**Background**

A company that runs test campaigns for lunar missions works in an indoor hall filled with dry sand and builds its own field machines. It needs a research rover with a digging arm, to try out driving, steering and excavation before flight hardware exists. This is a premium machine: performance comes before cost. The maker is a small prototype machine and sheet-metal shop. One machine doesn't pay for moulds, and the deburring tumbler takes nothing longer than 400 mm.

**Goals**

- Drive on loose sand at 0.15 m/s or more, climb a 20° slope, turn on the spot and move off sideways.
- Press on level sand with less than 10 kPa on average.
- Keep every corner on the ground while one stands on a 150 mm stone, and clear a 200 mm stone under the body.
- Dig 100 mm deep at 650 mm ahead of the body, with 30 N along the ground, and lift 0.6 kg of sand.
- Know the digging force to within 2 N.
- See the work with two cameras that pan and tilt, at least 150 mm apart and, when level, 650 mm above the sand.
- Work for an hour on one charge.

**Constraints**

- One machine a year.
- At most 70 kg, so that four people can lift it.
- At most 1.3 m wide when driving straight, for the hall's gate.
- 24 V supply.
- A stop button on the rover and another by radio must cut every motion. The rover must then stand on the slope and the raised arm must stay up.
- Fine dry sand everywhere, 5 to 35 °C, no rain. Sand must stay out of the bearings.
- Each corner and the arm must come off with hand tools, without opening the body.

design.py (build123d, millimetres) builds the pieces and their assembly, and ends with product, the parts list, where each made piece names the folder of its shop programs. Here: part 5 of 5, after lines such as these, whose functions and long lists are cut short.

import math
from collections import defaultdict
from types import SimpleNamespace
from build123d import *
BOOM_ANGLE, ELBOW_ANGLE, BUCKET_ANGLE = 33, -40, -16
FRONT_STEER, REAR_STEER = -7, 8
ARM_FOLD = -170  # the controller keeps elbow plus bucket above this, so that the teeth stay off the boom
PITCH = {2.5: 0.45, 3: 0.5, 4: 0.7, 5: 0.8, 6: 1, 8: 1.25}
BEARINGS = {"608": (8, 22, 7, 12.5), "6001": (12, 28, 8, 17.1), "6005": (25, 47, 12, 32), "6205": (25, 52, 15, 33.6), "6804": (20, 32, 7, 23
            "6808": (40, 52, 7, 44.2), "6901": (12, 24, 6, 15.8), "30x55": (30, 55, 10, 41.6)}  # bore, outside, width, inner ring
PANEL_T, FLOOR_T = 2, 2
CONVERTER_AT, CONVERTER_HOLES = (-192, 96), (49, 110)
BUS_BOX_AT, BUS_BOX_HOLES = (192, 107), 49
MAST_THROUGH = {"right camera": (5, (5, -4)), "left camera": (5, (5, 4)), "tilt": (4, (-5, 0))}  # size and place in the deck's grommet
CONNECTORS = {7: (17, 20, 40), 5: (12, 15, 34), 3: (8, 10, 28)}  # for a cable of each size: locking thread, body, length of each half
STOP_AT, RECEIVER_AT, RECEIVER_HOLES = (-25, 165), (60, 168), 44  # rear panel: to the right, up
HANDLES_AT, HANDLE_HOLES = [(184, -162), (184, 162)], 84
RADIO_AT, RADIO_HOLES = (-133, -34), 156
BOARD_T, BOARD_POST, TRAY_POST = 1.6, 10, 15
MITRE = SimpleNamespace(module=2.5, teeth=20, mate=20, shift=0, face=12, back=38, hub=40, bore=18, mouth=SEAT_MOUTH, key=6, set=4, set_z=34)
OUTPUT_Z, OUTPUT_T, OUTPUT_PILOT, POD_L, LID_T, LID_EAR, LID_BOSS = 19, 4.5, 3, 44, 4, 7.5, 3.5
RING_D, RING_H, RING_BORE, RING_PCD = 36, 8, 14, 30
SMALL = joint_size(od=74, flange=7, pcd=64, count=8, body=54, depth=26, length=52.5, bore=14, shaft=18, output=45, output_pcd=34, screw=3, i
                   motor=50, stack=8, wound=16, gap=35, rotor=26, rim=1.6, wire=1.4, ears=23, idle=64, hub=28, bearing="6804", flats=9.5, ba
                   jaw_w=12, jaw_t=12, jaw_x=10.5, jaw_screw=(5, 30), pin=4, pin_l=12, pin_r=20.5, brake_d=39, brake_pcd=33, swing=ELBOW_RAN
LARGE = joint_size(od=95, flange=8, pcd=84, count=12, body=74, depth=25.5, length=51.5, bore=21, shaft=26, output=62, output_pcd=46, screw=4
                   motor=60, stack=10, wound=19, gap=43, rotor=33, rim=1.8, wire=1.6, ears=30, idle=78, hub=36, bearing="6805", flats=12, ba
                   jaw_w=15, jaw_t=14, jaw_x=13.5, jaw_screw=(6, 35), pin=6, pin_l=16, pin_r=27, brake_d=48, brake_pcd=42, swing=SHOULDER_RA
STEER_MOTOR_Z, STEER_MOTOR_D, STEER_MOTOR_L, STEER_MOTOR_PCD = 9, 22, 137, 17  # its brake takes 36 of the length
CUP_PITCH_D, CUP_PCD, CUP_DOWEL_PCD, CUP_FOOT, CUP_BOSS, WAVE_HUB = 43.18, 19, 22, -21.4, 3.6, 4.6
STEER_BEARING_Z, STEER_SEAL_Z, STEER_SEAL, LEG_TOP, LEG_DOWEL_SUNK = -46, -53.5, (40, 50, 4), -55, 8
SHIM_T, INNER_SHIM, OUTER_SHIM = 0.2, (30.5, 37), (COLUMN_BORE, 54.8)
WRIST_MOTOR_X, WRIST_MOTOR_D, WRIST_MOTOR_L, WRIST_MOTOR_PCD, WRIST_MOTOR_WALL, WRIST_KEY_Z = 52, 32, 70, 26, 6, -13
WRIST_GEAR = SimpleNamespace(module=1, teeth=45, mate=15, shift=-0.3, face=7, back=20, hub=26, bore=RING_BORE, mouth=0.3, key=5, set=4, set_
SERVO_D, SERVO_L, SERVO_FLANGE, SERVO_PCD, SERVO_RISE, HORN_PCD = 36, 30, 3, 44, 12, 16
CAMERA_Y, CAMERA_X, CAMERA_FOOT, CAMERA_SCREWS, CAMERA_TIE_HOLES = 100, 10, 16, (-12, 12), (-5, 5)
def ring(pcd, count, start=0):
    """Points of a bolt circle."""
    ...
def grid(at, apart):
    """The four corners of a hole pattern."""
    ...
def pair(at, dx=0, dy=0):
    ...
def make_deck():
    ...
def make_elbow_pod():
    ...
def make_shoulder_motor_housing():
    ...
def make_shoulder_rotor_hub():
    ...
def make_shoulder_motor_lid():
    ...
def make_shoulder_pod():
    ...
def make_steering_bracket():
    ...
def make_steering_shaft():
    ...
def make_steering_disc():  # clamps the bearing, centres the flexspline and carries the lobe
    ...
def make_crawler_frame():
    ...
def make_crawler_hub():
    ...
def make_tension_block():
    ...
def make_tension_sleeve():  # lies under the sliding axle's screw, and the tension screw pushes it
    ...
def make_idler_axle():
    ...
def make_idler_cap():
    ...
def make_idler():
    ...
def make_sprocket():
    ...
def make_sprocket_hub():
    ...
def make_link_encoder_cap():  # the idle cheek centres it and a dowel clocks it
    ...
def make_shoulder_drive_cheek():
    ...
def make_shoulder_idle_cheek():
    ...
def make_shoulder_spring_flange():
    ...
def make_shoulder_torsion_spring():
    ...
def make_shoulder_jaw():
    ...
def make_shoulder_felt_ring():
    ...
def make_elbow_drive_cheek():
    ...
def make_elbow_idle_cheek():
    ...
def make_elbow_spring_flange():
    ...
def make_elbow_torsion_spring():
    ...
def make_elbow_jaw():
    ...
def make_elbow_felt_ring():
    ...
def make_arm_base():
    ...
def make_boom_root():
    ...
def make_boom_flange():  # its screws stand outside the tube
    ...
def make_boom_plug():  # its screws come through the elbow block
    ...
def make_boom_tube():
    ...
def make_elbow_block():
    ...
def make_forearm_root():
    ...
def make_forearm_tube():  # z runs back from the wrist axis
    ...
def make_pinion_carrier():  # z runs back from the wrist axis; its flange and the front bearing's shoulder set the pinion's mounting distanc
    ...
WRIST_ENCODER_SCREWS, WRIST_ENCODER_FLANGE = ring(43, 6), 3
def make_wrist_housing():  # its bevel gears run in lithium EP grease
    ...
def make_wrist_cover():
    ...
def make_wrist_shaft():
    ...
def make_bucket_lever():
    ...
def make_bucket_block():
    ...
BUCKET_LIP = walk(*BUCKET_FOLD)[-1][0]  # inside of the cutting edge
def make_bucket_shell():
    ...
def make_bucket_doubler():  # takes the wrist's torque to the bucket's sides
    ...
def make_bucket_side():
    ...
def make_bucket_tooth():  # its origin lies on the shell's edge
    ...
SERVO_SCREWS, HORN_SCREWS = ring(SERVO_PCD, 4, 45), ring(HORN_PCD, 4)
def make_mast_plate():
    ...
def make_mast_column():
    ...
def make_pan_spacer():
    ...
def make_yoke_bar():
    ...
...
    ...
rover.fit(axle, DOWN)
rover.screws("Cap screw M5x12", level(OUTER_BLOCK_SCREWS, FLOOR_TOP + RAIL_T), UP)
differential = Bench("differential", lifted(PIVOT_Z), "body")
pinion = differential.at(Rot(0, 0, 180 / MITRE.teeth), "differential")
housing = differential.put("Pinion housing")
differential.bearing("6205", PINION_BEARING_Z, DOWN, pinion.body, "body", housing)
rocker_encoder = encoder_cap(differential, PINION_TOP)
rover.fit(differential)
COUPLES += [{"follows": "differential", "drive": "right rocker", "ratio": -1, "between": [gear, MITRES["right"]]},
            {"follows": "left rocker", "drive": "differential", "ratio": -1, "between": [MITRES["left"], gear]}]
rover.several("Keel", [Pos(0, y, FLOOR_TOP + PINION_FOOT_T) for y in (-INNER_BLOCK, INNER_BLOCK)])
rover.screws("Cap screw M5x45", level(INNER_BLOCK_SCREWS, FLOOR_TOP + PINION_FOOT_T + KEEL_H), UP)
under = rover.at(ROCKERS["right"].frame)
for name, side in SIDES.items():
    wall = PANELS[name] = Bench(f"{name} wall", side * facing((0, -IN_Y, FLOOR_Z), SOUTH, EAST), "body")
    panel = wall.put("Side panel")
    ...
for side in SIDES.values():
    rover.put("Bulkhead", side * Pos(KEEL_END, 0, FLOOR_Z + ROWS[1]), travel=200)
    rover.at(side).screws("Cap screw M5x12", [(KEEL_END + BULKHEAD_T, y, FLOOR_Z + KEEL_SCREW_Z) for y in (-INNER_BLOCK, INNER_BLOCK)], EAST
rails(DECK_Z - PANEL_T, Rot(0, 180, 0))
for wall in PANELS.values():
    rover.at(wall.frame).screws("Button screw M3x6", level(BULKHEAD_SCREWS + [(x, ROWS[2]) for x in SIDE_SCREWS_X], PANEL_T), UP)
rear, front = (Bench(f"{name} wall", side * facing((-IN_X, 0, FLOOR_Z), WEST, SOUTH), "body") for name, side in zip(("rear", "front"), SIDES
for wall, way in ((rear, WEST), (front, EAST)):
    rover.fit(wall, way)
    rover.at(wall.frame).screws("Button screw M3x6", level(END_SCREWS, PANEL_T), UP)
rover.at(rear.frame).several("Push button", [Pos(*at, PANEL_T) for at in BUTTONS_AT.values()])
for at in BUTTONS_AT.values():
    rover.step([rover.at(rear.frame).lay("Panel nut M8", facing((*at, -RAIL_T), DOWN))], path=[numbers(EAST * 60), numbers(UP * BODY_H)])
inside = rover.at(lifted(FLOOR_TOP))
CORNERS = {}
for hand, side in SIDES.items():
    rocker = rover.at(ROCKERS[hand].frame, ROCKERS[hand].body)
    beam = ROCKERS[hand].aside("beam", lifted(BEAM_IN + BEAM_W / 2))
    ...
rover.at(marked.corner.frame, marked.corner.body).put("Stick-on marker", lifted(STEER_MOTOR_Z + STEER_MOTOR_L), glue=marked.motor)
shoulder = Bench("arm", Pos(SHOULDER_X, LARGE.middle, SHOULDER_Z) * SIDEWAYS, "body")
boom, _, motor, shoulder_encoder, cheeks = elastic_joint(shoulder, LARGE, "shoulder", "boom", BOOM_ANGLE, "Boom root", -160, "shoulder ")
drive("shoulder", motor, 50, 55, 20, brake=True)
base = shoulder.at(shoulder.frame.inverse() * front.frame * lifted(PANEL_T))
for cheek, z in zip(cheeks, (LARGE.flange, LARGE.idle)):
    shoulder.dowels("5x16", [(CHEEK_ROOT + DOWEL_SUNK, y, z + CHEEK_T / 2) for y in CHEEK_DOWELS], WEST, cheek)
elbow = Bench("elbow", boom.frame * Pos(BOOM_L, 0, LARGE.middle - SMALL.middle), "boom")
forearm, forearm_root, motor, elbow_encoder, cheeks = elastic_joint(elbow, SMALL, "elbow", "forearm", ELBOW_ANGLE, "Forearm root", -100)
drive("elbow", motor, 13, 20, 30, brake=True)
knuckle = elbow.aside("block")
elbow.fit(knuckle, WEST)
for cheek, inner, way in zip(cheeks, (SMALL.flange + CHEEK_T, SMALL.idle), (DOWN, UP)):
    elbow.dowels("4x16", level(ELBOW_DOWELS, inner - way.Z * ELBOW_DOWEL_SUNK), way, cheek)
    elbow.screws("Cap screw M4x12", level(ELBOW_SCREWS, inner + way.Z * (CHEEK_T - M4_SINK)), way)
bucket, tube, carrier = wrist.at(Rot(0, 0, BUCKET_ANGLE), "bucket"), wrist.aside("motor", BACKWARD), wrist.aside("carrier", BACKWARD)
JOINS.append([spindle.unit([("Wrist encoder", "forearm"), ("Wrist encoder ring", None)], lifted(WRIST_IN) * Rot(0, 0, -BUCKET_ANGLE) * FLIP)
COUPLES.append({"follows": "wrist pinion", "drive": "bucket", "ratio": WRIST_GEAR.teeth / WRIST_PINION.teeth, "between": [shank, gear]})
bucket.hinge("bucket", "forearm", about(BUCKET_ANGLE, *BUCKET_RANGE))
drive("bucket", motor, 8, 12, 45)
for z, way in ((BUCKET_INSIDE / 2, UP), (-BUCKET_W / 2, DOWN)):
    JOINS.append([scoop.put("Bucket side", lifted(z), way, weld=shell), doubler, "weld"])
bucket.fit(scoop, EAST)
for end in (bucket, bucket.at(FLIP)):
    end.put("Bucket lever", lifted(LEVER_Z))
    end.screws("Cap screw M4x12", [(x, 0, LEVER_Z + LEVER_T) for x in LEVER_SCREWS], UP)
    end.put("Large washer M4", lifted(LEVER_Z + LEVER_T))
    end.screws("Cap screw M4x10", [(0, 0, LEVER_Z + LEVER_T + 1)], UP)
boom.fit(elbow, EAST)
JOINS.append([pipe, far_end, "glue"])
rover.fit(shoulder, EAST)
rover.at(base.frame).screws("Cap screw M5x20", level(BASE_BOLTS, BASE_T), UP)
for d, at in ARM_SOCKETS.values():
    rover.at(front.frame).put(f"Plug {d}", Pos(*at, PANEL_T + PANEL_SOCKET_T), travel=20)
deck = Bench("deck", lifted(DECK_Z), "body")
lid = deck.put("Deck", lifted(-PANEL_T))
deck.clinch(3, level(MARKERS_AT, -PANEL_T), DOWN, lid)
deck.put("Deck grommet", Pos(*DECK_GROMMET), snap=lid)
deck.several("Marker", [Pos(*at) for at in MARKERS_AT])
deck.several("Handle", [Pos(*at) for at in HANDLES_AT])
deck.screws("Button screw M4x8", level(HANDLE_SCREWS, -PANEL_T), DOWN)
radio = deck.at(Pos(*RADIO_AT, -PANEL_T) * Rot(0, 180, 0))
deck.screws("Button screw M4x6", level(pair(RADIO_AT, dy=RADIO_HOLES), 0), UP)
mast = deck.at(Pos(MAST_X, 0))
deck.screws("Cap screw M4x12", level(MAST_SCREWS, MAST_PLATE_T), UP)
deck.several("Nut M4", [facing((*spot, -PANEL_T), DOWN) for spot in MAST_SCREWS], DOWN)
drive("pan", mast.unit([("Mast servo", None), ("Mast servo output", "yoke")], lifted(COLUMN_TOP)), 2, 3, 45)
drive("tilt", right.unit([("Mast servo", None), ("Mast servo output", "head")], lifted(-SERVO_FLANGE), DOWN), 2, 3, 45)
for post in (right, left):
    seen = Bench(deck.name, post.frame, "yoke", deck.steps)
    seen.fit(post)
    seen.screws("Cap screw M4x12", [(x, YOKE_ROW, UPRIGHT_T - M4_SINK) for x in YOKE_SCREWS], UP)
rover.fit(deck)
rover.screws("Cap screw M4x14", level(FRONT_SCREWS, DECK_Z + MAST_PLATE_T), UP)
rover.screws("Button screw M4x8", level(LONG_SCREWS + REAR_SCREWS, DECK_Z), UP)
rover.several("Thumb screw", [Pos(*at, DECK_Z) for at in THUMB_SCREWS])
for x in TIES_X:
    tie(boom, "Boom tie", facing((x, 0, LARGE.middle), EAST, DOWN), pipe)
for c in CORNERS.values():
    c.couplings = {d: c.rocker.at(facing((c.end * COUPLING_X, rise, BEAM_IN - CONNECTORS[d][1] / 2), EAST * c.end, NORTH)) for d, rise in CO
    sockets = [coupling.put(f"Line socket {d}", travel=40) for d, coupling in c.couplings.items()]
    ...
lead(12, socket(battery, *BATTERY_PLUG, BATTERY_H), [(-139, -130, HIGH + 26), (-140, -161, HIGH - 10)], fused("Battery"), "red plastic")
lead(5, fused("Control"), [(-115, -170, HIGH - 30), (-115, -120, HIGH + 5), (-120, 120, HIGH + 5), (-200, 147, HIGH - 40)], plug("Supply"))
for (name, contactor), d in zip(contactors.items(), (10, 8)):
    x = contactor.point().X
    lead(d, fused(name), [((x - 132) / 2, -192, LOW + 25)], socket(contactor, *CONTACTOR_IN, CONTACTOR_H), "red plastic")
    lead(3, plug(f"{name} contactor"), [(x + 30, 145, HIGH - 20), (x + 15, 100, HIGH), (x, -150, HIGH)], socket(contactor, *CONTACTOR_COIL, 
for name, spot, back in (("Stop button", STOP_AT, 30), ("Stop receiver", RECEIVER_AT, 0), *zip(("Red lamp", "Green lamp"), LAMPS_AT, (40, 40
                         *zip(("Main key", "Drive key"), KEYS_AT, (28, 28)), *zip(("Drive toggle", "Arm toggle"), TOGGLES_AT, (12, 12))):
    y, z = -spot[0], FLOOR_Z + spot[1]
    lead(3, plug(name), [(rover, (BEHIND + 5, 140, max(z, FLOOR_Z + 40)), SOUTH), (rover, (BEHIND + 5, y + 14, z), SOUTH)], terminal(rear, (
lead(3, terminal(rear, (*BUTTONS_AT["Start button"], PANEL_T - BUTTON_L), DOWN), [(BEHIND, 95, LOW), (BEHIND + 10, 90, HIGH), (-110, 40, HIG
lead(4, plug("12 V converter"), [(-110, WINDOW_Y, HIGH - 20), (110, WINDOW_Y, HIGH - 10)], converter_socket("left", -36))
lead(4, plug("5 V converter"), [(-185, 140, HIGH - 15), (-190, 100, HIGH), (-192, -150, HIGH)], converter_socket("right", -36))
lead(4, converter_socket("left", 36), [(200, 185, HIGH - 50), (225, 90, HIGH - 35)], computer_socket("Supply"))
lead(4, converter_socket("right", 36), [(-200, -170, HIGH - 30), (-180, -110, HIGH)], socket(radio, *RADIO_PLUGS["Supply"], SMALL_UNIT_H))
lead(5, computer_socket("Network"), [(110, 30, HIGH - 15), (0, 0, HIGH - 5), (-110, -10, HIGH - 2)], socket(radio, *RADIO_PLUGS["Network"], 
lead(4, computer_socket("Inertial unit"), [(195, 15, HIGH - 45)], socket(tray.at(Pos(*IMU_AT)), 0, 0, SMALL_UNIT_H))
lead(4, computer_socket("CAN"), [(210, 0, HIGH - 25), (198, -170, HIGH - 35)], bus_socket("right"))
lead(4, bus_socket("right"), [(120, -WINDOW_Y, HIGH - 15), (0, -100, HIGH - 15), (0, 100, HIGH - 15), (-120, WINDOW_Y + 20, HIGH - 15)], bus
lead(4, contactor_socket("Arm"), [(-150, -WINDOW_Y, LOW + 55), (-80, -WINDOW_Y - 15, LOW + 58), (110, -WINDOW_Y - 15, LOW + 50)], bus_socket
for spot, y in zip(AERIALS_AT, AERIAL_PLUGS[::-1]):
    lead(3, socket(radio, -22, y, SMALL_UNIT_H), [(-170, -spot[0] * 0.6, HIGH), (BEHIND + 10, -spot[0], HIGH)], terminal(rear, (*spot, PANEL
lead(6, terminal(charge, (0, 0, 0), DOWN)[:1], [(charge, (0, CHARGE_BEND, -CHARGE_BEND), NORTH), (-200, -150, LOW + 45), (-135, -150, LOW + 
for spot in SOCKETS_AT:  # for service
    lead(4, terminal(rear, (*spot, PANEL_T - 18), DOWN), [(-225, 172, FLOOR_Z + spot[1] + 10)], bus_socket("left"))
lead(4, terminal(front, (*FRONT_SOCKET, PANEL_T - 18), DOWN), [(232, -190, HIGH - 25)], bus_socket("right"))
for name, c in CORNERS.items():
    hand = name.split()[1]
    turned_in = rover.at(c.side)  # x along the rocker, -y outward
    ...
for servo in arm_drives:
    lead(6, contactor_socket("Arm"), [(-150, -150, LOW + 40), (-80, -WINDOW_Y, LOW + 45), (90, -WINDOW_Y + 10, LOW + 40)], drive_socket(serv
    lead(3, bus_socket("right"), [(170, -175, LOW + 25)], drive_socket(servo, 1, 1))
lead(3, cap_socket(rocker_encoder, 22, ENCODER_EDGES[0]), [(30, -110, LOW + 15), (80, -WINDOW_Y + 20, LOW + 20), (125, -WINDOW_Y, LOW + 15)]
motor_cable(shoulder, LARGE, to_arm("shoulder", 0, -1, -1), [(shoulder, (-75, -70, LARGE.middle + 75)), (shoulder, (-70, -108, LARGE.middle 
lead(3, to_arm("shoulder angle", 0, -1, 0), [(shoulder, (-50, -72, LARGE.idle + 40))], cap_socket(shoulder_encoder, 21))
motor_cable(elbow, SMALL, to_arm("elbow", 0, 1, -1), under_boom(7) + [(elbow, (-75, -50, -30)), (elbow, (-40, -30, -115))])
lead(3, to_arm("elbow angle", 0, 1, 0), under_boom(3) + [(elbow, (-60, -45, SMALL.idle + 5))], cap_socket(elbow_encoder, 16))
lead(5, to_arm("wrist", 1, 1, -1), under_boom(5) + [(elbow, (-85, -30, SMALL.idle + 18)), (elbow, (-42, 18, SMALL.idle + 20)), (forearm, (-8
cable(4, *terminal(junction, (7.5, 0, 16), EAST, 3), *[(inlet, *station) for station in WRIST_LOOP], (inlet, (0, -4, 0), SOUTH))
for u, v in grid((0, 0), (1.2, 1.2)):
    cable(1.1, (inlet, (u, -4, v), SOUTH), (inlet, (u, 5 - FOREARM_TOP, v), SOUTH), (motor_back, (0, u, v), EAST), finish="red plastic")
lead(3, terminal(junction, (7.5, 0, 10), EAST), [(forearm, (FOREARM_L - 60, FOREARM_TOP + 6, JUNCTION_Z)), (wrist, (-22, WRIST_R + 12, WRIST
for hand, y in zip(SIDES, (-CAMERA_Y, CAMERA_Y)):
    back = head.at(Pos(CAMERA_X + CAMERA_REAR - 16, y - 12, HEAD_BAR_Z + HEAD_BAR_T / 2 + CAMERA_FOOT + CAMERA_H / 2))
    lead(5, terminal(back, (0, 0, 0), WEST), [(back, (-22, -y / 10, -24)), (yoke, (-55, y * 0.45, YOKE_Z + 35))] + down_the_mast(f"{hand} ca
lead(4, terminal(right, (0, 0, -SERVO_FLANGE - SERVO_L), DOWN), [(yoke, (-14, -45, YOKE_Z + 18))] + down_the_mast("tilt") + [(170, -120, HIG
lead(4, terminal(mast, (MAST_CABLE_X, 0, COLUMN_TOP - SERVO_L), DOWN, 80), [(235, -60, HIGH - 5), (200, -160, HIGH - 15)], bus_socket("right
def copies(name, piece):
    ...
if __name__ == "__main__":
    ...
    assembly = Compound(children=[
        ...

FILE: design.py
        *copies("Outer ring shim", make_washer(*OUTER_SHIM, SHIM_T)),  # Outer ring shim
        *copies("Inner ring shim", make_washer(*INNER_SHIM, SHIM_T)),  # Inner ring shim
        *copies("Shaft seal 40", make_shaft_seal(*STEER_SEAL)),  # Shaft seal 40
        *copies("Steering shaft", make_steering_shaft()),  # Steering shaft
        *copies("Steering disc", make_steering_disc()),  # Steering disc
        *copies("Flexspline", make_flexspline()),  # Flexspline
        *copies("Home sensor", make_home_sensor()),  # Home sensor
        *copies("Circular spline", make_circular_spline()),  # Circular spline
        *copies("Steering bracket", make_steering_bracket()),  # Steering bracket
        *copies("Steering motor", make_gearmotor(STEER_MOTOR_D, 30, STEER_MOTOR_L, STEER_MOTOR_PCD, 2.5)),  # Steering motor
        *copies("Steering motor shaft", make_gearmotor_shaft(19)),  # Steering motor shaft
        *copies("Wave generator", make_wave_generator()),  # Wave generator
        *copies("Crawler hub", make_crawler_hub()),  # Crawler hub
        *copies("Crawler frame", make_crawler_frame()),  # Crawler frame
        *copies("Tension block", make_tension_block()),  # Tension block
        *copies("Tension sleeve", make_tension_sleeve()),  # Tension sleeve
        *copies("Idler axle", make_idler_axle()),  # Idler axle
        *copies("Heavy washer M8", make_washer(8.4, 21, 4)),  # Heavy washer M8
        *copies("Idler", make_idler()),  # Idler
        *copies("Idler cap", make_idler_cap()),  # Idler cap
        *copies("Sprocket hub", make_sprocket_hub()),  # Sprocket hub
        *copies("Sprocket", make_sprocket()),  # Sprocket
        *copies("Sprocket sleeve", make_sprocket_sleeve()),  # Sprocket sleeve
        *copies("Crawler belt", make_belt()),  # Crawler belt
        *copies("Stick-on marker", make_stick_on_marker()),  # Stick-on marker
        *copies("Shoulder motor housing", make_shoulder_motor_housing()),  # Shoulder motor housing
        *copies("Shoulder stator", make_stator(LARGE)),  # Shoulder stator
        *copies("Shoulder windings", make_windings(LARGE)),  # Shoulder windings
        *copies("Shoulder motor leads", make_motor_leads(LARGE)),  # Shoulder motor leads
        *copies("Shoulder reducer housing", make_reducer_housing(LARGE)),  # Shoulder reducer housing
        *copies("Shoulder reducer output", make_reducer_output(LARGE)),  # Shoulder reducer output
        *copies("Shoulder reducer input", make_reducer_input(LARGE)),  # Shoulder reducer input
        *copies("Shoulder rotor hub", make_shoulder_rotor_hub()),  # Shoulder rotor hub
        *copies("Shoulder rotor", make_rotor(LARGE)),  # Shoulder rotor
        *copies("Shoulder drive cheek", make_shoulder_drive_cheek()),  # Shoulder drive cheek
        *copies("Shoulder pod", make_shoulder_pod()),  # Shoulder pod
        *copies("Shoulder brake", make_brake(LARGE)),  # Shoulder brake
        *copies("Shoulder brake disc", make_brake_disc(LARGE)),  # Shoulder brake disc
        *copies("Shoulder motor lid", make_shoulder_motor_lid()),  # Shoulder motor lid
        *copies("Shoulder spring flange", make_shoulder_spring_flange()),  # Shoulder spring flange
        *copies("Boom root", make_boom_root()),  # Boom root
        *copies("Shoulder torsion spring", make_shoulder_torsion_spring()),  # Shoulder torsion spring
        *copies("Shoulder felt ring", make_shoulder_felt_ring()),  # Shoulder felt ring
        *copies("Shoulder jaw", make_shoulder_jaw()),  # Shoulder jaw
        *copies("Link encoder", make_ring_encoder()),  # Link encoder
        *copies("Link encoder ring", make_encoder_ring()),  # Link encoder ring
        *copies("Link encoder cap", make_link_encoder_cap()),  # Link encoder cap
        *copies("Shoulder idle cheek", make_shoulder_idle_cheek()),  # Shoulder idle cheek
        *copies("Arm base", make_arm_base()),  # Arm base
        *copies("Elbow drive cheek", make_elbow_drive_cheek()),  # Elbow drive cheek
        *copies("Elbow pod", make_elbow_pod()),  # Elbow pod
        *copies("Elbow brake", make_brake(SMALL)),  # Elbow brake
        *copies("Elbow brake disc", make_brake_disc(SMALL)),  # Elbow brake disc
        *copies("Elbow spring flange", make_elbow_spring_flange()),  # Elbow spring flange
        *copies("Forearm root", make_forearm_root()),  # Forearm root
        *copies("Elbow torsion spring", make_elbow_torsion_spring()),  # Elbow torsion spring
        *copies("Elbow felt ring", make_elbow_felt_ring()),  # Elbow felt ring
        *copies("Elbow jaw", make_elbow_jaw()),  # Elbow jaw
        *copies("Elbow idle cheek", make_elbow_idle_cheek()),  # Elbow idle cheek
        *copies("Elbow block", make_elbow_block()),  # Elbow block
        *copies("Cable seal 4", make_cable_seal(4)),  # Cable seal 4
        *copies("Wrist junction", make_junction()),  # Wrist junction
        *copies("Wrist housing", make_wrist_housing()),  # Wrist housing
        *copies("Wrist shaft", make_wrist_shaft()),  # Wrist shaft
        *copies("Wrist gear", make_bevel_gear(WRIST_GEAR)),  # Wrist gear
        *copies("Wrist encoder", make_wrist_encoder()),  # Wrist encoder
        *copies("Wrist encoder ring", make_encoder_ring()),  # Wrist encoder ring
        *copies("Wrist cover", make_wrist_cover()),  # Wrist cover
        *copies("Forearm tube", make_forearm_tube()),  # Forearm tube
        *copies("Wrist motor", make_gearmotor(WRIST_MOTOR_D, 38, WRIST_MOTOR_L, WRIST_MOTOR_PCD, 3)),  # Wrist motor
        *copies("Wrist motor shaft", make_gearmotor_shaft(21)),  # Wrist motor shaft
        *copies("Pinion carrier", make_pinion_carrier()),  # Pinion carrier
        *copies("Wrist pinion", make_wrist_pinion()),  # Wrist pinion
        *copies("Bucket shell", make_bucket_shell()),  # Bucket shell
        *copies("Bucket doubler", make_bucket_doubler()),  # Bucket doubler
        *copies("Bucket side", make_bucket_side()),  # Bucket side
        *copies("Bucket block", make_bucket_block()),  # Bucket block
        *copies("Bucket tooth", make_bucket_tooth()),  # Bucket tooth
        *copies("Bucket lever", make_bucket_lever()),  # Bucket lever
        *copies("Boom plug", make_boom_plug()),  # Boom plug
        *copies("Boom flange", make_boom_flange()),  # Boom flange
        *copies("Boom tube", make_boom_tube()),  # Boom tube
        *copies("Deck", make_deck()),  # Deck
        *copies("Deck grommet", make_grommet(MAST_THROUGH.values())),  # Deck grommet
        *copies("Marker", make_marker()),  # Marker
        *copies("Handle", make_handle()),  # Handle
        *copies("Radio", make_radio()),  # Radio
        *copies("Mast plate", make_mast_plate()),  # Mast plate
        *copies("Cable bush", make_cable_bush()),  # Cable bush
        *copies("Mast column", make_mast_column()),  # Mast column
        *copies("Mast servo", make_servo()),  # Mast servo
        *copies("Mast servo output", make_servo_output()),  # Mast servo output
        *copies("Pan spacer", make_pan_spacer()),  # Pan spacer
        *copies("Yoke bar", make_yoke_bar()),  # Yoke bar
        *copies("Servo upright", make_servo_upright()),  # Servo upright
        *copies("Bearing upright", make_bearing_upright()),  # Bearing upright
        *copies("Tilt cheek", make_tilt_cheek()),  # Tilt cheek

        *copies("Shoulder screw", make_shoulder_screw()),  # Shoulder screw
        *copies("Camera bar", make_camera_bar()),  # Camera bar
        *copies("Camera foot", make_camera_foot()),  # Camera foot
        *copies("Camera", make_camera()),  # Camera
        *copies("Thumb screw", make_thumb_screw()),  # Thumb screw
        *copies("Boom tie", make_boom_tie()),  # Boom tie
        *copies("Beam tie", make_beam_tie()),  # Beam tie
        *copies("Coupling tie", make_coupling_tie()),  # Coupling tie
        *copies("Bearing 30x55 inner ring", make_crossed_roller_ring(-1)),  # Bearing 30x55 inner ring
        *copies("Bearing 30x55 outer ring", make_crossed_roller_ring(1)),  # Bearing 30x55 outer ring
        *copies("Bearing 608 inner ring", make_inner_ring("608")),  # Bearing 608 inner ring
        *copies("Bearing 608 outer ring", make_outer_ring("608")),  # Bearing 608 outer ring
        *copies("Bearing 6001 inner ring", make_inner_ring("6001")),  # Bearing 6001 inner ring
        *copies("Bearing 6001 outer ring", make_outer_ring("6001")),  # Bearing 6001 outer ring
        *copies("Bearing 6005 inner ring", make_inner_ring("6005")),  # Bearing 6005 inner ring
        *copies("Bearing 6005 outer ring", make_outer_ring("6005")),  # Bearing 6005 outer ring
        *copies("Bearing 6205 inner ring", make_inner_ring("6205")),  # Bearing 6205 inner ring
        *copies("Bearing 6205 outer ring", make_outer_ring("6205")),  # Bearing 6205 outer ring
        *copies("Bearing 6804 inner ring", make_inner_ring("6804")),  # Bearing 6804 inner ring
        *copies("Bearing 6804 outer ring", make_outer_ring("6804")),  # Bearing 6804 outer ring
        *copies("Bearing 6805 inner ring", make_inner_ring("6805")),  # Bearing 6805 inner ring
        *copies("Bearing 6805 outer ring", make_outer_ring("6805")),  # Bearing 6805 outer ring
        *copies("Bearing 6808 inner ring", make_inner_ring("6808")),  # Bearing 6808 inner ring
        *copies("Bearing 6808 outer ring", make_outer_ring("6808")),  # Bearing 6808 outer ring
        *copies("Bearing 6901 inner ring", make_inner_ring("6901")),  # Bearing 6901 inner ring
        *copies("Bearing 6901 outer ring", make_outer_ring("6901")),  # Bearing 6901 outer ring
        *copies("Button screw M2.5x6", make_button_screw(2.5, 6)),  # Button screw M2.5x6
        *copies("Button screw M3x6", make_button_screw(3, 6)),  # Button screw M3x6
        *copies("Button screw M3x12", make_button_screw(3, 12)),  # Button screw M3x12
        *copies("Button screw M4x6", make_button_screw(4, 6)),  # Button screw M4x6
        *copies("Button screw M4x8", make_button_screw(4, 8)),  # Button screw M4x8
        *copies("Button screw M4x12", make_button_screw(4, 12)),  # Button screw M4x12
        *copies("Cap screw M2.5x8", make_cap_screw(2.5, 8)),  # Cap screw M2.5x8
        *copies("Cap screw M2.5x10", make_cap_screw(2.5, 10)),  # Cap screw M2.5x10
        *copies("Cap screw M2.5x12", make_cap_screw(2.5, 12)),  # Cap screw M2.5x12
        *copies("Cap screw M3x6", make_cap_screw(3, 6)),  # Cap screw M3x6
        *copies("Cap screw M3x8", make_cap_screw(3, 8)),  # Cap screw M3x8
        *copies("Cap screw M3x10", make_cap_screw(3, 10)),  # Cap screw M3x10
        *copies("Cap screw M3x12", make_cap_screw(3, 12)),  # Cap screw M3x12
        *copies("Cap screw M3x16", make_cap_screw(3, 16)),  # Cap screw M3x16
        *copies("Cap screw M3x20", make_cap_screw(3, 20)),  # Cap screw M3x20
        *copies("Cap screw M3x25", make_cap_screw(3, 25)),  # Cap screw M3x25
        *copies("Cap screw M4x10", make_cap_screw(4, 10)),  # Cap screw M4x10
        *copies("Cap screw M4x12", make_cap_screw(4, 12)),  # Cap screw M4x12
        *copies("Cap screw M4x14", make_cap_screw(4, 14)),  # Cap screw M4x14
        *copies("Cap screw M4x25", make_cap_screw(4, 25)),  # Cap screw M4x25
        *copies("Cap screw M4x35", make_cap_screw(4, 35)),  # Cap screw M4x35
        *copies("Cap screw M4x55", make_cap_screw(4, 55)),  # Cap screw M4x55
        *copies("Cap screw M5x8", make_cap_screw(5, 8)),  # Cap screw M5x8
        *copies("Cap screw M5x12", make_cap_screw(5, 12)),  # Cap screw M5x12
        *copies("Cap screw M5x16", make_cap_screw(5, 16)),  # Cap screw M5x16
        *copies("Cap screw M5x20", make_cap_screw(5, 20)),  # Cap screw M5x20
        *copies("Cap screw M5x30", make_cap_screw(5, 30)),  # Cap screw M5x30
        *copies("Cap screw M5x40", make_cap_screw(5, 40)),  # Cap screw M5x40
        *copies("Cap screw M5x45", make_cap_screw(5, 45)),  # Cap screw M5x45
        *copies("Cap screw M6x12", make_cap_screw(6, 12)),  # Cap screw M6x12
        *copies("Cap screw M6x16", make_cap_screw(6, 16)),  # Cap screw M6x16
        *copies("Cap screw M6x20", make_cap_screw(6, 20)),  # Cap screw M6x20
        *copies("Cap screw M6x25", make_cap_screw(6, 25)),  # Cap screw M6x25
        *copies("Cap screw M6x35", make_cap_screw(6, 35)),  # Cap screw M6x35
        *copies("Cap screw M8x20", make_cap_screw(8, 20)),  # Cap screw M8x20
        *copies("Cap screw M8x30", make_cap_screw(8, 30)),  # Cap screw M8x30
        *copies("Circlip 12", make_circlip(11.5, 1, 1.8, 3.3, 3.3, 1.7)),  # Circlip 12
        *copies("Circlip 25", make_circlip(23.9, 1.2, 3, 4.2, 4.4, 2)),  # Circlip 25
        *copies("Circlip 40", make_circlip(37.5, 1.75, 4.4, 5.6, 6, 2.5)),  # Circlip 40
        *copies("Dowel 3x40", make_dowel(3, 40)),  # Dowel 3x40
        *copies("Dowel 4x10", make_dowel(4, 10)),  # Dowel 4x10
        *copies("Dowel 4x12", make_dowel(4, 12)),  # Dowel 4x12
        *copies("Dowel 4x16", make_dowel(4, 16)),  # Dowel 4x16
        *copies("Dowel 5x16", make_dowel(5, 16)),  # Dowel 5x16
        *copies("Dowel 6x12", make_dowel(6, 12)),  # Dowel 6x12
        *copies("Dowel 6x16", make_dowel(6, 16)),  # Dowel 6x16
        *copies("Dowel 6x20", make_dowel(6, 20)),  # Dowel 6x20
        *copies("Dowel 6x30", make_dowel(6, 30)),  # Dowel 6x30
        *copies("Dowel 8x40", make_dowel(8, 40)),  # Dowel 8x40
        *copies("Hex bolt M5x30", make_hex_bolt(5, 30)),  # Hex bolt M5x30
        *copies("Hub bolt M6x16", make_hex_bolt(6, 16)),  # Hub bolt M6x16
        *copies("Key 5x12", make_key(5, 12)),  # Key 5x12
        *copies("Key 5x20", make_key(5, 20)),  # Key 5x20
        *copies("Key 6x18", make_key(6, 18)),  # Key 6x18
        *copies("Key 6x32", make_key(6, 32)),  # Key 6x32
        *copies("Large washer M4", make_washer(4.3, 12, 1)),  # Large washer M4
        *copies("Nut M4", make_nut(4, 7, 3.2)),  # Nut M4
        *copies("Nut M5", make_nut(5, 8, 4.7)),  # Nut M5
        *copies("Panel nut M6", make_nut(6, 8, 2)),  # Panel nut M6
        *copies("Panel nut M8", make_nut(8, 10, 2)),  # Panel nut M8
        *copies("Panel nut M16", make_nut(16, 19, 2.5)),  # Panel nut M16
        *copies("Panel nut M22", make_nut(22, 25, 3)),  # Panel nut M22
        *copies("Set screw M3x6", make_set_screw(3, 6)),  # Set screw M3x6
        *copies("Set screw M4x5", make_set_screw(4, 5)),  # Set screw M4x5
        *copies("Standoff M3x10", make_standoff(3, 5.5, BOARD_POST)),  # Standoff M3x10
        *copies("Standoff M4x15", make_standoff(4, 7, TRAY_POST)),  # Standoff M4x15
        *copies("Tapping screw 2.2x6.5", make_tapping_screw()),  # Tapping screw 2.2x6.5
    ])

    BRIGHT, BLACK, DARK = "aluminium", "black anodised", "#2b2c30 paint"
    SHEET, BAR, STRONG, PROFILE, STAINLESS = "aluminium 5052-H32", "aluminium 6061-T6", "aluminium 7075-T6", "aluminium 6063-T6", "stainless steel 303"
    STANDARDS = {"Cap screw": "ISO4762", "Button screw": "ISO7380", "Set screw": "ISO4026", "Hex bolt": "ISO4017", "Tapping screw": "TAPPING", "Nut": "ISO4032", "Clinch nut": "CLINCH"}

    def made(material, finish, *names):
        return {name: {"folder": name.lower().replace(" ", "_"), "material": material, "finish": finish} for name in names}

    def bought(what, material, finish, grams, threads=(), **more):
        return {"bought": what, "material": material, "finish": finish, "grams": grams, **({"threads": list(threads)} if threads else {}), **more}

    def sealed_bearing(size):
        inside, outside, width, _ = BEARINGS[size]
        return {"bought": f"sealed ball bearing {size}-2RS, {inside} x {outside} x {width}, greased", "material": "bearing steel", "finish": "bright steel"}

    def thread(m, start, end, spots=((0, 0),), male=False, pitch=None):
        return [{"male": male, "d": m, "pitch": pitch or PITCH[m], "from": [*spot, start], "to": [*spot, end]} for spot in spots]

    def reducer_and_motor(s, size, reducer, motor, grams):
        parts = {"reducer housing": bought(reducer, "alloy steel", "bright steel", grams[0]),
                 "reducer output": bought(reducer, "bearing steel", "bright steel", grams[1], thread(s.screw, OUTPUT_Z, OUTPUT_Z - 1.5 * s.screw, ring(s.output_pcd, 8))),
                 "reducer input": bought(reducer, "alloy steel", "bright steel", grams[2], thread(3, s.input, s.input + 4.5, ring(s.input_pcd, 6))),
                 "stator": bought(motor, "laminated silicon steel", "steel", grams[3]),
                 "windings": bought(motor, "copper, potted", "copper", grams[4]),
                 "rotor": bought(motor, "steel ring with neodymium magnets", "nickel", grams[5]),
                 "motor leads": bought(motor, "copper wire in ptfe, glass-epoxy board", "green", grams[6])}
        return {(size + name).capitalize(): entry for name, entry in parts.items()}

    def connectors(d, ways, grams):
        m = CONNECTORS[d][0]
        threads = {"Panel socket": thread(16, 0, -PANEL_SOCKET_L, male=True, pitch=1) + thread(m, PANEL_SOCKET_T + LOCK_L, PANEL_SOCKET_T, male=True, pitch=1),
                   "Line socket": thread(m, LOCK_L, 0, male=True, pitch=1), "Plug": thread(m, 0, LOCK_L + 0.6, pitch=1)}
        return {f"{kind} {d}": bought(f"keyed circular {kind.lower()} M{m}, {ways}, for a {d} mm cable", "plastic", "black plastic", mass, threads[kind]) for kind, mass in zip(threads, grams)}

    CUP_SET = "strain wave reducer, cup component set 17, 100 to 1, 24 N m, bore 6, output for M5 and two dowels"
    STEER_MOTOR, WRIST_MOTOR = "brushless planetary gear motor 22 mm, 24 V 50 W, 14 to 1, with spring-applied brake 0.1 N m, 24 V 2 W, and absolute encoder, RS-422", "brushless planetary gear motor 32 mm, 24 V 20 W, 159 to 1, with encoder"
    SERVO, RING_ENCODER = "geared servo actuator 36 mm, 24 V, 2 N m, absolute encoder, CAN", "absolute ring encoder 36 x 14 with mounting flange, 17 bit, 5 V"
    LINK_ENCODER = "absolute inductive ring encoder 36 x 14, scanned all round, 19 bit, accuracy 0.025 degrees, RS-422, 5 V"
    SMALL_BRAKE, SHOULDER_BRAKE = "spring-applied brake 0.32 N m, 24 V 4 W, 39 x 14", "spring-applied brake 0.62 N m, 24 V 5 W, 48 x 14"
    STOP = "emergency stop button 16 mm, 1 NC contact, 24 V 3 A"
    # The steering bearing takes 2.6 kN under a front corner at peak pull, and 3.8 kN when it is also pushed sideways.
    OWN_BEARINGS = {"6808": ("sealed thin section ball bearing 6808-2RS, 40 x 52 x 7, greased, 3.4 kN", 13.3, 18.6), "30x55": ("crossed roller bearing 30 x 55 x 10, split inner ring, 8.36 kN", 49.3, 70.7)}

    product = {
        "name": "Four-crawler lunar research rover with digging arm",
        "yearly": 1,
        "pieces": {
            **made(SHEET, "white paint", "Side panel", "Rear panel", "Front panel", "Axle cover"),
            **made(SHEET, DARK, "Deck"),
            **made(SHEET, BRIGHT, "Floor", "Bulkhead", "Tray", "Mast plate", "Tilt cheek"),
            **made(SHEET, BLACK, "Crawler frame"),
            **made(PROFILE, BRIGHT, "Long rail", "Cross rail", "Post"),
            **made(PROFILE, BLACK, "Rocker beam"),
            **made(BAR, BLACK, "Rocker hub", "Backing bar", "Beam plug", "Boom flange", "Boom tube", "Crawler hub", "Tension block", "Elbow pod", "Shoulder pod", "Bucket block"),
            **made(BAR, BRIGHT, "Pivot block", "Gear case", "Cover former", "Pinion housing", "Magnet holder", "Keel", "Motor housing", "Motor lid", "Shoulder motor housing", "Shoulder motor lid", "Steering bracket",
                   "Steering housing", "Bearing clamp", "Leg", "Nose", "Sprocket hub", "Idler cap", "Arm base", "Shoulder drive cheek", "Shoulder idle cheek", "Elbow drive cheek", "Elbow idle cheek", "Boom plug",
                   "Link encoder cap", "Elbow block", "Forearm tube", "Pinion carrier", "Wrist housing", "Wrist cover", "Mast column", "Pan spacer", "Yoke bar", "Servo upright", "Bearing upright", "Camera bar", "Camera foot"),
            **made(STRONG, BRIGHT, "Rotor hub", "Shoulder rotor hub", "Boom root", "Forearm root", "Bucket lever", "Half shaft", "Idler axle", "Tension sleeve", "Steering disc",
                   "Shoulder spring flange", "Elbow spring flange", "Shoulder jaw", "Elbow jaw"),
            **made(STAINLESS, "stainless steel", "Steering shaft", "Drive shaft", "Wrist shaft"),
            **made("alloy steel 42CrMo4", "blackened steel", "Pinion shaft", "Shoulder torsion spring", "Elbow torsion spring"),
            **made("stainless steel 304", "#55565e paint", "Bucket shell", "Bucket side", "Bucket doubler", "Bucket tooth"),
            **made("acetal (POM)", "#3c3d42 plastic", "Sprocket", "Idler"),
            **made("brass C360", "brass", "Hub washer"),
            **made("felt", "grey felt", "Shoulder felt ring", "Elbow felt ring"),
            **made("PA12", "light grey plastic", "Encoder cap"),
            **made("FR4", "green", "Power board", "Encoder board"),

            # Cap screws are class 12.9, as the reducers ask; the other screws are A2-70. All that go into metal are set with medium thread locker.
            **{name: {"bought": f"{code} {name.split()[-1]}", "finish": "zinc steel" if kind == "Cap screw" else "stainless steel"}
               for kind, code in STANDARDS.items() for name in PLACES if name.startswith(kind)},
            "Hub bolt M6x16": {"bought": "ISO4017 M6x16", "finish": "brass"},  # it only keeps the keyed hub on its shaft
            **{f"Dowel {d}x{length}": bought(f"hardened dowel pin {d} m6 x {length}, steel, ISO 8734", "bearing steel", "bright steel", grams)
               for d, length, grams in ((3, 40, 2.2), (4, 10, 1), (4, 12, 1.2), (4, 16, 1.6), (5, 16, 2.4), (6, 12, 2.6), (6, 16, 3.5), (6, 20, 4.4), (6, 30, 6.6), (8, 40, 15.7))},
            "Magnet": bought("encoder magnet 6 x 3, neodymium N35H, diametrically magnetised", "neodymium", "nickel", 0.6),
            **{f"Bearing {size} {ring_name} ring": bought(OWN_BEARINGS[size][0], "bearing steel", "bright steel", OWN_BEARINGS[size][k]) if size in OWN_BEARINGS else sealed_bearing(size)
               for size in BEARINGS for k, ring_name in enumerate(("inner", "outer"), 1)},
            **{f"Key {w}x{length}": bought(f"parallel key DIN6885 A {w} x {w} x {length}, steel C45", "steel C45", "bright steel", grams) for w, length, grams in ((5, 12, 2.1), (5, 20, 3.7), (6, 18, 4.7), (6, 32, 8.7))},
            "Circlip 12": bought("shaft circlip DIN 471 12 x 1, groove 11.5 x 1.1", "spring steel", "blackened spring steel", 0.5),
            "Circlip 25": bought("shaft circlip DIN 471 25 x 1.2, groove 23.9 x 1.3", "spring steel", "blackened spring steel", 1.8),
            "Circlip 40": bought("shaft circlip DIN 471 40 x 1.75, groove 37.5 x 1.85", "spring steel", "blackened spring steel", 6),
            "Bush 18x20": bought("wrapped composite bush 18 x 20 x 20", "steel with bronze and ptfe", "zinc steel", 8.95),
            "Shaft seal 20": bought("rotary shaft seal 20 x 32 x 7, type A, nbr", "rubber", "black rubber", 7.6),
            "Shaft seal 40": bought("narrow rotary shaft seal 40 x 50 x 4, nbr", "rubber", "black rubber", 5.4),
            "Large washer M4": bought("large or penny washer ISO7093 M4, 12 x 1, zinc steel", "steel", "zinc steel", 0.8),
            "Heavy washer M8": bought("heavy washer DIN 7349 M8, 21 x 4, zinc steel", "steel", "zinc steel", 9),
            **{f"{name} ring shim": bought(f"precision shim washer {inside} x {outside} x {SHIM_T}, stainless, from a set of 0.1 to 0.4 in steps of 0.02", "stainless steel", "stainless steel", grams)
               for name, (inside, outside), grams in (("Inner", INNER_SHIM, 0.54), ("Outer", OUTER_SHIM, 0.98))},
            "Sprocket sleeve": bought("flanged compression limiter M6, 8 x 19, stainless", "stainless steel", "stainless steel", 3.1),
            "Cable bush": bought("snap bushing for a 14 mm hole, 8 mm panel, nylon", "pa66", "black plastic", 0.6, flexible=True),
            "Panel nut M6": bought("thin panel nut M6x0.75, hexagon 8, 2 thick, brass", "brass", "nickel", 0.5, thread(6, 0, 2, pitch=0.75)),
            "Panel nut M8": bought("thin panel nut M8x0.75, hexagon 10, 2 thick, brass", "brass", "nickel", 0.7, thread(8, 0, 2, pitch=0.75)),
            "Panel nut M16": bought("thin panel nut M16x1, hexagon 19, 2.5 thick, brass", "brass", "nickel", 2.6, thread(16, 0, 2.5, pitch=1)),
            "Panel nut M22": bought("thin panel nut M22x1, hexagon 25, 3 thick, brass", "brass", "nickel", 4.2, thread(22, 0, 3, pitch=1)),
            "Standoff M3x10": bought("hexagon standoff M3 x 10, male and female, nickel-plated brass", "brass", "nickel", 2.2, thread(3, 0, -6, male=True) + thread(3, BOARD_POST, BOARD_POST - 7)),
            "Standoff M4x15": bought("hexagon standoff M4 x 15, male and female, nickel-plated brass", "brass", "nickel", 5.3, thread(4, 0, -6, male=True) + thread(4, TRAY_POST, TRAY_POST - 7)),
            "Shoulder screw": bought("shoulder screw 8 x 10, short thread M6 x 6, 12.9", "alloy steel", "blackened steel", 11, thread(6, -10, -16, male=True)),
            "Eye bolt": bought("eye bolt M5 x 12, stainless", "stainless steel", "stainless steel", 12, thread(5, 0, -12, male=True)),
            "Thumb screw": bought("knurled thumb screw M4 x 8, stainless", "stainless steel", "stainless steel", 8, thread(4, 0, -8, male=True)),
            "Handle": bought("round bar handle, 84 centres, M4", "aluminium", "aluminium", 17, thread(4, 0, 9, pair((0, 0), HANDLE_HOLES))),
            **{f"{wall} grommet": bought(f"closed rubber grommet for a 30 mm hole, 2 mm panel, punched for {len(cables)} cables", "rubber", "black rubber", 5, flexible=True)
               for wall, cables in (("Side", SIDE_CABLES), ("Deck", MAST_THROUGH))},
            **{f"Cable seal {d}": bought(f"rubber sealing sleeve for a {d + 2} mm hole, cable {d}", "rubber", "black rubber", 0.2) for d in (3, 4)},
            "Cable gland": bought("cable gland M12 x 1.5, cable 4 to 7, nickel-plated brass", "brass", "nickel", 12, thread(12, 0, -5, male=True, pitch=1.5)),
            "Boom tie": bought("cable tie 4.8 x 250, nylon, 220 N", "pa66", "black plastic", 1.8, flexible=True),
            "Beam tie": bought("cable tie 4.8 x 200, nylon, 220 N", "pa66", "black plastic", 1.5, flexible=True),
            "Coupling tie": bought("cable tie 4.8 x 250, nylon, 220 N", "pa66", "black plastic", 1.8, flexible=True),
            "Marker": bought("reflective tracking marker 13 mm on an M3 post", "plastic", "light grey plastic", 2, thread(3, 0, -4, male=True)),
            "Stick-on marker": bought("reflective tracking marker 13 mm on an adhesive foot", "plastic", "grey plastic", 2),

            # The frameless motors are wound for the 24 V rail, and keep the 2500 rpm that 0.2 m/s asks for under load.
            # With 65 % in the gear they hold 16 N m at a small joint and 52 N m at the shoulder; a 30 N dig with a full bucket asks 12 of the elbow and 47 of the shoulder.
            **reducer_and_motor(SMALL, "", "strain wave reducer, high-torque hollow unit 14, 100 to 1, 14 N m mean, bore 14", "frameless torque motor 50 x 8, bore 26, 0.25 N m, 24 V, 35 mNm/A, Hall sensors",
                                (483, 142, 74, 39.6, 43, 32.5, 1.94)),
            **reducer_and_motor(LARGE, "shoulder ", "strain wave reducer, high-torque hollow unit 20, 160 to 1, 52 N m, bore 21", "frameless torque motor 60 x 10, bore 33, 0.5 N m, 24 V, 70 mNm/A, Hall sensors",
                                (938, 276, 120, 67.9, 70, 53.6, 2.4)),
            "Circular spline": bought(CUP_SET, "alloy steel", "bright steel", 75),
            "Flexspline": bought(CUP_SET, "alloy steel", "bright steel", 30),
            "Wave generator": bought(CUP_SET, "alloy steel", "bright steel", 45, [{"male": False, "d": 3, "pitch": PITCH[3], "from": [WAVE_HUB_D / 2, 0, -WAVE_HUB / 2], "to": [3, 0, -WAVE_HUB / 2]}]),
            "Steering motor": bought(STEER_MOTOR, "stainless steel", "stainless steel", 250, thread(2.5, 0, -4.5, ring(STEER_MOTOR_PCD, 4, 45))),
            "Steering motor shaft": bought(STEER_MOTOR, "steel", "bright steel", 6),
            "Wrist motor": bought(WRIST_MOTOR, "steel", "steel", 260, thread(3, 0, -4.5, ring(WRIST_MOTOR_PCD, 4, 45))),
            "Wrist motor shaft": bought(WRIST_MOTOR, "steel", "bright steel", 6),
            "Mast servo": bought(SERVO, "aluminium", BLACK, 110),
            "Mast servo output": bought(SERVO, "aluminium", "aluminium", 10, thread(3, SERVO_RISE, SERVO_RISE - 7, HORN_SCREWS)),
            **{f"{joint} brake": bought(SMALL_BRAKE, "steel", "zinc steel", 80) for joint in ("Drive", "Elbow")},
            **{f"{joint} brake disc": bought(SMALL_BRAKE, "steel", "steel", 12) for joint in ("Drive", "Elbow")},
            "Shoulder brake": bought(SHOULDER_BRAKE, "steel", "zinc steel", 125),  # 99 N m at the joint against 30
            "Shoulder brake disc": bought(SHOULDER_BRAKE, "steel", "steel", 20),
            **{name: bought(f"straight bevel gear, module {g.module}, {g.teeth} teeth, bore {g.bore} chamfered {g.mouth}, case-hardened steel", "case-hardening steel 16MnCr5", "blackened steel", grams,
                            [{"male": False, "d": g.set, "pitch": PITCH[g.set], "from": [0, g.hub / 2, g.set_z], "to": [0, g.bore / 2, g.set_z]}])
               for name, g, grams in (("Mitre gear", MITRE, 175), ("Wrist gear", WRIST_GEAR, 66))},
            "Wrist pinion": bought("straight bevel pinion, module 1, 15 teeth, on a 12 mm shank with a flatted 6 mm bore, case-hardened steel", "case-hardening steel 16MnCr5", "blackened steel", 22),
            "Crawler belt": bought("endless rubber crawler belt 75 x 47 x 18, aramid cords", "rubber", "#1b1b1d rubber", 940),

            "Battery": bought("lithium iron phosphate battery 24 V 20 Ah, 80 A, with protection board and thermistor", "plastic", "black plastic", 4600),
            "Fuse block": bought("fuse block 32 V with 70 A main fuse and blade fuses of 50, 30, 10 and 7.5 A", "plastic", "black plastic", 90),
            "Contactor": bought("DC contactor module 24 V 60 A, two poles, four outputs fused at 20 A, coil 24 V 3 W", "plastic", "black plastic", 190),
            "Servo drive": bought("two-axis brushless servo drive 24 V, 2 x 10 A, CAN, with brake outputs", "aluminium", "blue paint", 230),
            "Converter": bought("DC converter 24 V to 5 or 12 V, adjustable, 60 W", "aluminium", "aluminium", 210, thread(3, 0, 3, grid((0, 0), CONVERTER_HOLES))),
            "Bus box": bought("CAN and power distributor, ten ports, 24 V, fused at 5 A", "plastic", "grey plastic", 70, thread(3, 0, 3, pair((0, 0), BUS_BOX_HOLES))),
            "Computer": bought("fanless embedded computer 12 V 25 W, CAN, USB, Ethernet", "aluminium", BLACK, 1100),
            "Inertial unit": bought("inertial measurement unit, USB, 5 V", "aluminium", "orange paint", 55),
            "Radio": bought("wireless router, four aerial ports, 5 V 8 W", "aluminium", "grey paint", 280, thread(4, 0, 3, pair((0, 0), dy=RADIO_HOLES))),
            "Aerial": bought("elbowed whip aerial 2.4 and 5 GHz, bulkhead M6 x 0.75", "plastic", "white plastic", 10, thread(6, 0, -9, male=True, pitch=0.75)),
            "Stop receiver": bought("radio emergency stop receiver 24 V, relay contact 3 A", "plastic", "#b9ad94 plastic", 60, thread(3, 0, 7, pair((0, 0), RECEIVER_HOLES))),
            "Stop button": bought(STOP, "plastic", "black plastic", 14, thread(16, 0, -10, male=True, pitch=1)),
            "Stop button head": bought(STOP, "plastic", "red plastic", 6),
            **{f"{colour} lamp": bought(f"{colour.lower()} LED pilot lamp 22 mm, 24 V 20 mA", "plastic", f"{colour.lower()} plastic", 20, thread(22, 0, -26, male=True, pitch=1)) for colour in ("Red", "Green")},
            "Key switch": bought("key switch 16 mm, 24 V 5 A", "plastic", "black plastic", 28, thread(16, 0, -28, male=True, pitch=1)),
            "Toggle switch": bought("miniature toggle switch, 24 V 3 A", "brass", "nickel", 5, thread(6, -PANEL_T, 7, male=True, pitch=0.75)),
            "Capped socket": bought("circular panel socket 16 mm with dust cap, 5-way, for CAN", "plastic", "black plastic", 15, thread(16, 0, -18, male=True, pitch=1)),
            "Charge socket": bought("circular panel socket 22 mm with dust cap, 2-way, 24 V 10 A", "plastic", "black plastic", 19, thread(22, 0, -18, male=True, pitch=1)),
            "Push button": bought("guarded push button 8 mm, 1 NO contact, 24 V 1 A", "plastic", "black plastic", 4, thread(8, 0, -BUTTON_L, male=True, pitch=0.75)),
            **connectors(7, "20-way, 3 x 10 A", (16, 22, 18)),
            **connectors(5, "17-way to IEC 61076-2-101, 4.5 A on three contacts in parallel", (13, 12, 10)),
            **connectors(3, "8-way", (11, 5, 4)),
            "Home sensor": bought("inductive proximity sensor M5 x 0.5, 24 V, range 1.5 mm on all metals", "plastic", "#b01820 plastic", 5, thread(5, 0, -SENSOR_NOSE, male=True, pitch=0.5)),
            "Wrist junction": bought("cable junction box with keyed sockets, 24 V 4 A", "aluminium", "aluminium", 10),
            "Wrist encoder": bought(RING_ENCODER, "plastic", "black plastic", 9, thread(2.5, 0, WRIST_ENCODER_FLANGE, WRIST_ENCODER_SCREWS)),
            "Wrist encoder ring": bought(RING_ENCODER, "steel", "nickel", 8),
            "Link encoder": bought(LINK_ENCODER, "plastic", "black plastic", 9, thread(2.5, 0, 6, ring(RING_PCD, 2))),
            "Link encoder ring": bought(LINK_ENCODER, "aluminium", "aluminium", 4),
            "Camera": bought("machine vision camera with lens, USB, 5 V 3 W", "aluminium", "#55565e paint", 180, thread(4, 0, 8, [(x, 0) for x in CAMERA_SCREWS])),
        },
        "bodies": dict(BODIES),

        "joins": JOINS,
        "joints": JOINTS,
        "stops": STOPS,
        "couples": COUPLES,
        "drives": DRIVES,
        "limits": [{"sum_of": ["elbow", "bucket"], "at_least": ARM_FOLD - ELBOW_ANGLE - BUCKET_ANGLE}],  # in the controller; the teeth then stay 15 off the boom
        "tools": [{"on": "Bucket shell-1", "at": numbers(bucket.point(BUCKET_LIP)), "payload_kg": 0.6}],
        "digs": ["Bucket shell-1", "Bucket side-1", "Bucket side-2", "Bucket tooth-1", "Bucket tooth-2", "Bucket tooth-3"],
        # Rails: the battery gives 24 V through the 70 A main fuse, 44 A with everything at rated load and 64 A at peak. A cable is drawn for each sheath; power leads hold both poles.
        #   24 V drive rail, 25 A, peak 41 A, fuse 50 A: drive contactor, four two-axis servo drives. Each feeds one corner through three couplings on the beam: the crawler motor
        #     (3.4 A, peak 6.5) with its Hall sensors, brake (0.2 A) and encoder board by a 7 mm cable, the steering gearmotor (2.1 A, peak 3.5) with its brake (0.1 A) and encoder by a 5 mm cable,
        #     the home sensor by a 3 mm cable. The sensor's state tells a leg which way straight ahead lies, and its edge where.
        #   24 V arm rail, 16 A, peak 20 A, fuse 30 A: arm contactor, two servo drives and, through the right bus box, both mast servos (0.6 A). The first drive feeds shoulder
        #     (6.9 A, peak 7.6) and elbow (5.7 A, peak 8.7), their brakes (0.2 A) and encoder boards by 7 mm cables and reads the links' ring encoders by 3 mm cables; the second
        #     feeds the wrist motor (1.2 A, peak 1.8) and its ring encoder by a 5 mm cable, and reads the differential's encoder board. The arm's leads plug into the front panel.
        #   24 V control rail, 3.3 A, fuse 7.5 A and 5 A on the power board: main key, red lamp and both converters.
        #   24 V stop loop, 0.3 A, fuse 1 A: stop button, radio stop receiver and drive key in series, then a relay that holds itself once the reset button is pressed, the green
        #     lamp and a toggle for each contactor's coil. A stop cuts all thirteen axes and lets the ten brakes fall.
        #   24 V charging, fuse 10 A: from the 22 mm socket at the rear right; the 16 mm service sockets carry CAN only.
        #   12 V, 3 A: computer, with its start button; it feeds the cameras and the inertial unit.
        #   5 V, 2 A: radio, with a lead to each of its four aerials.
        # An M12 contact carries 1.5 A: each phase of a steering motor has three of them, and each phase of the wrist motor two.
        # A steering motor's encoder takes six more and its brake two, which fills the 17.
        # Every encoder board and ring encoder sends RS-422 on screened twisted pairs.
        # The body is screwed shut for dry sand indoors and is not sealed against water; its 1 m2 of aluminium sheds the 60 W inside it.
        "cables": CABLES,
        "order": rover.steps,
        "show": [
            {"move": {**{f"{name} drive": 360 for name in CORNERS}, "pan": 40}, "seconds": 1.5},
            {"move": {**{f"{name} steering": (44 if name in ("front right", "rear left") else -44) - (FRONT_STEER if "front" in name else REAR_STEER) for name in CORNERS}, "pan": 0, "tilt": -40}, "seconds": 1},
            {"move": {"shoulder": -49, "elbow": -5, "bucket": 40}, "seconds": 1.5},
            {"move": {"elbow": -25, "bucket": -70}, "seconds": 1.5},
            {"move": {"shoulder": 10, "elbow": -10, "bucket": ARM_FOLD - (ELBOW_ANGLE - 10) - BUCKET_ANGLE, "tilt": 0}, "seconds": 1.5},
            {"move": {"elbow": 10, "bucket": 30}, "seconds": 1},
        ],
        "spec": {"grams": 53000, "volts": 24,
                 "loads": [{"on": "Bucket tooth-2", "newtons": 30, "way": [1, 0, 0]}, *[{"joint": joint, "newton_metres": peak} for joint, peak in (("shoulder", 55), ("elbow", 20), ("bucket", 12))]]},
    }
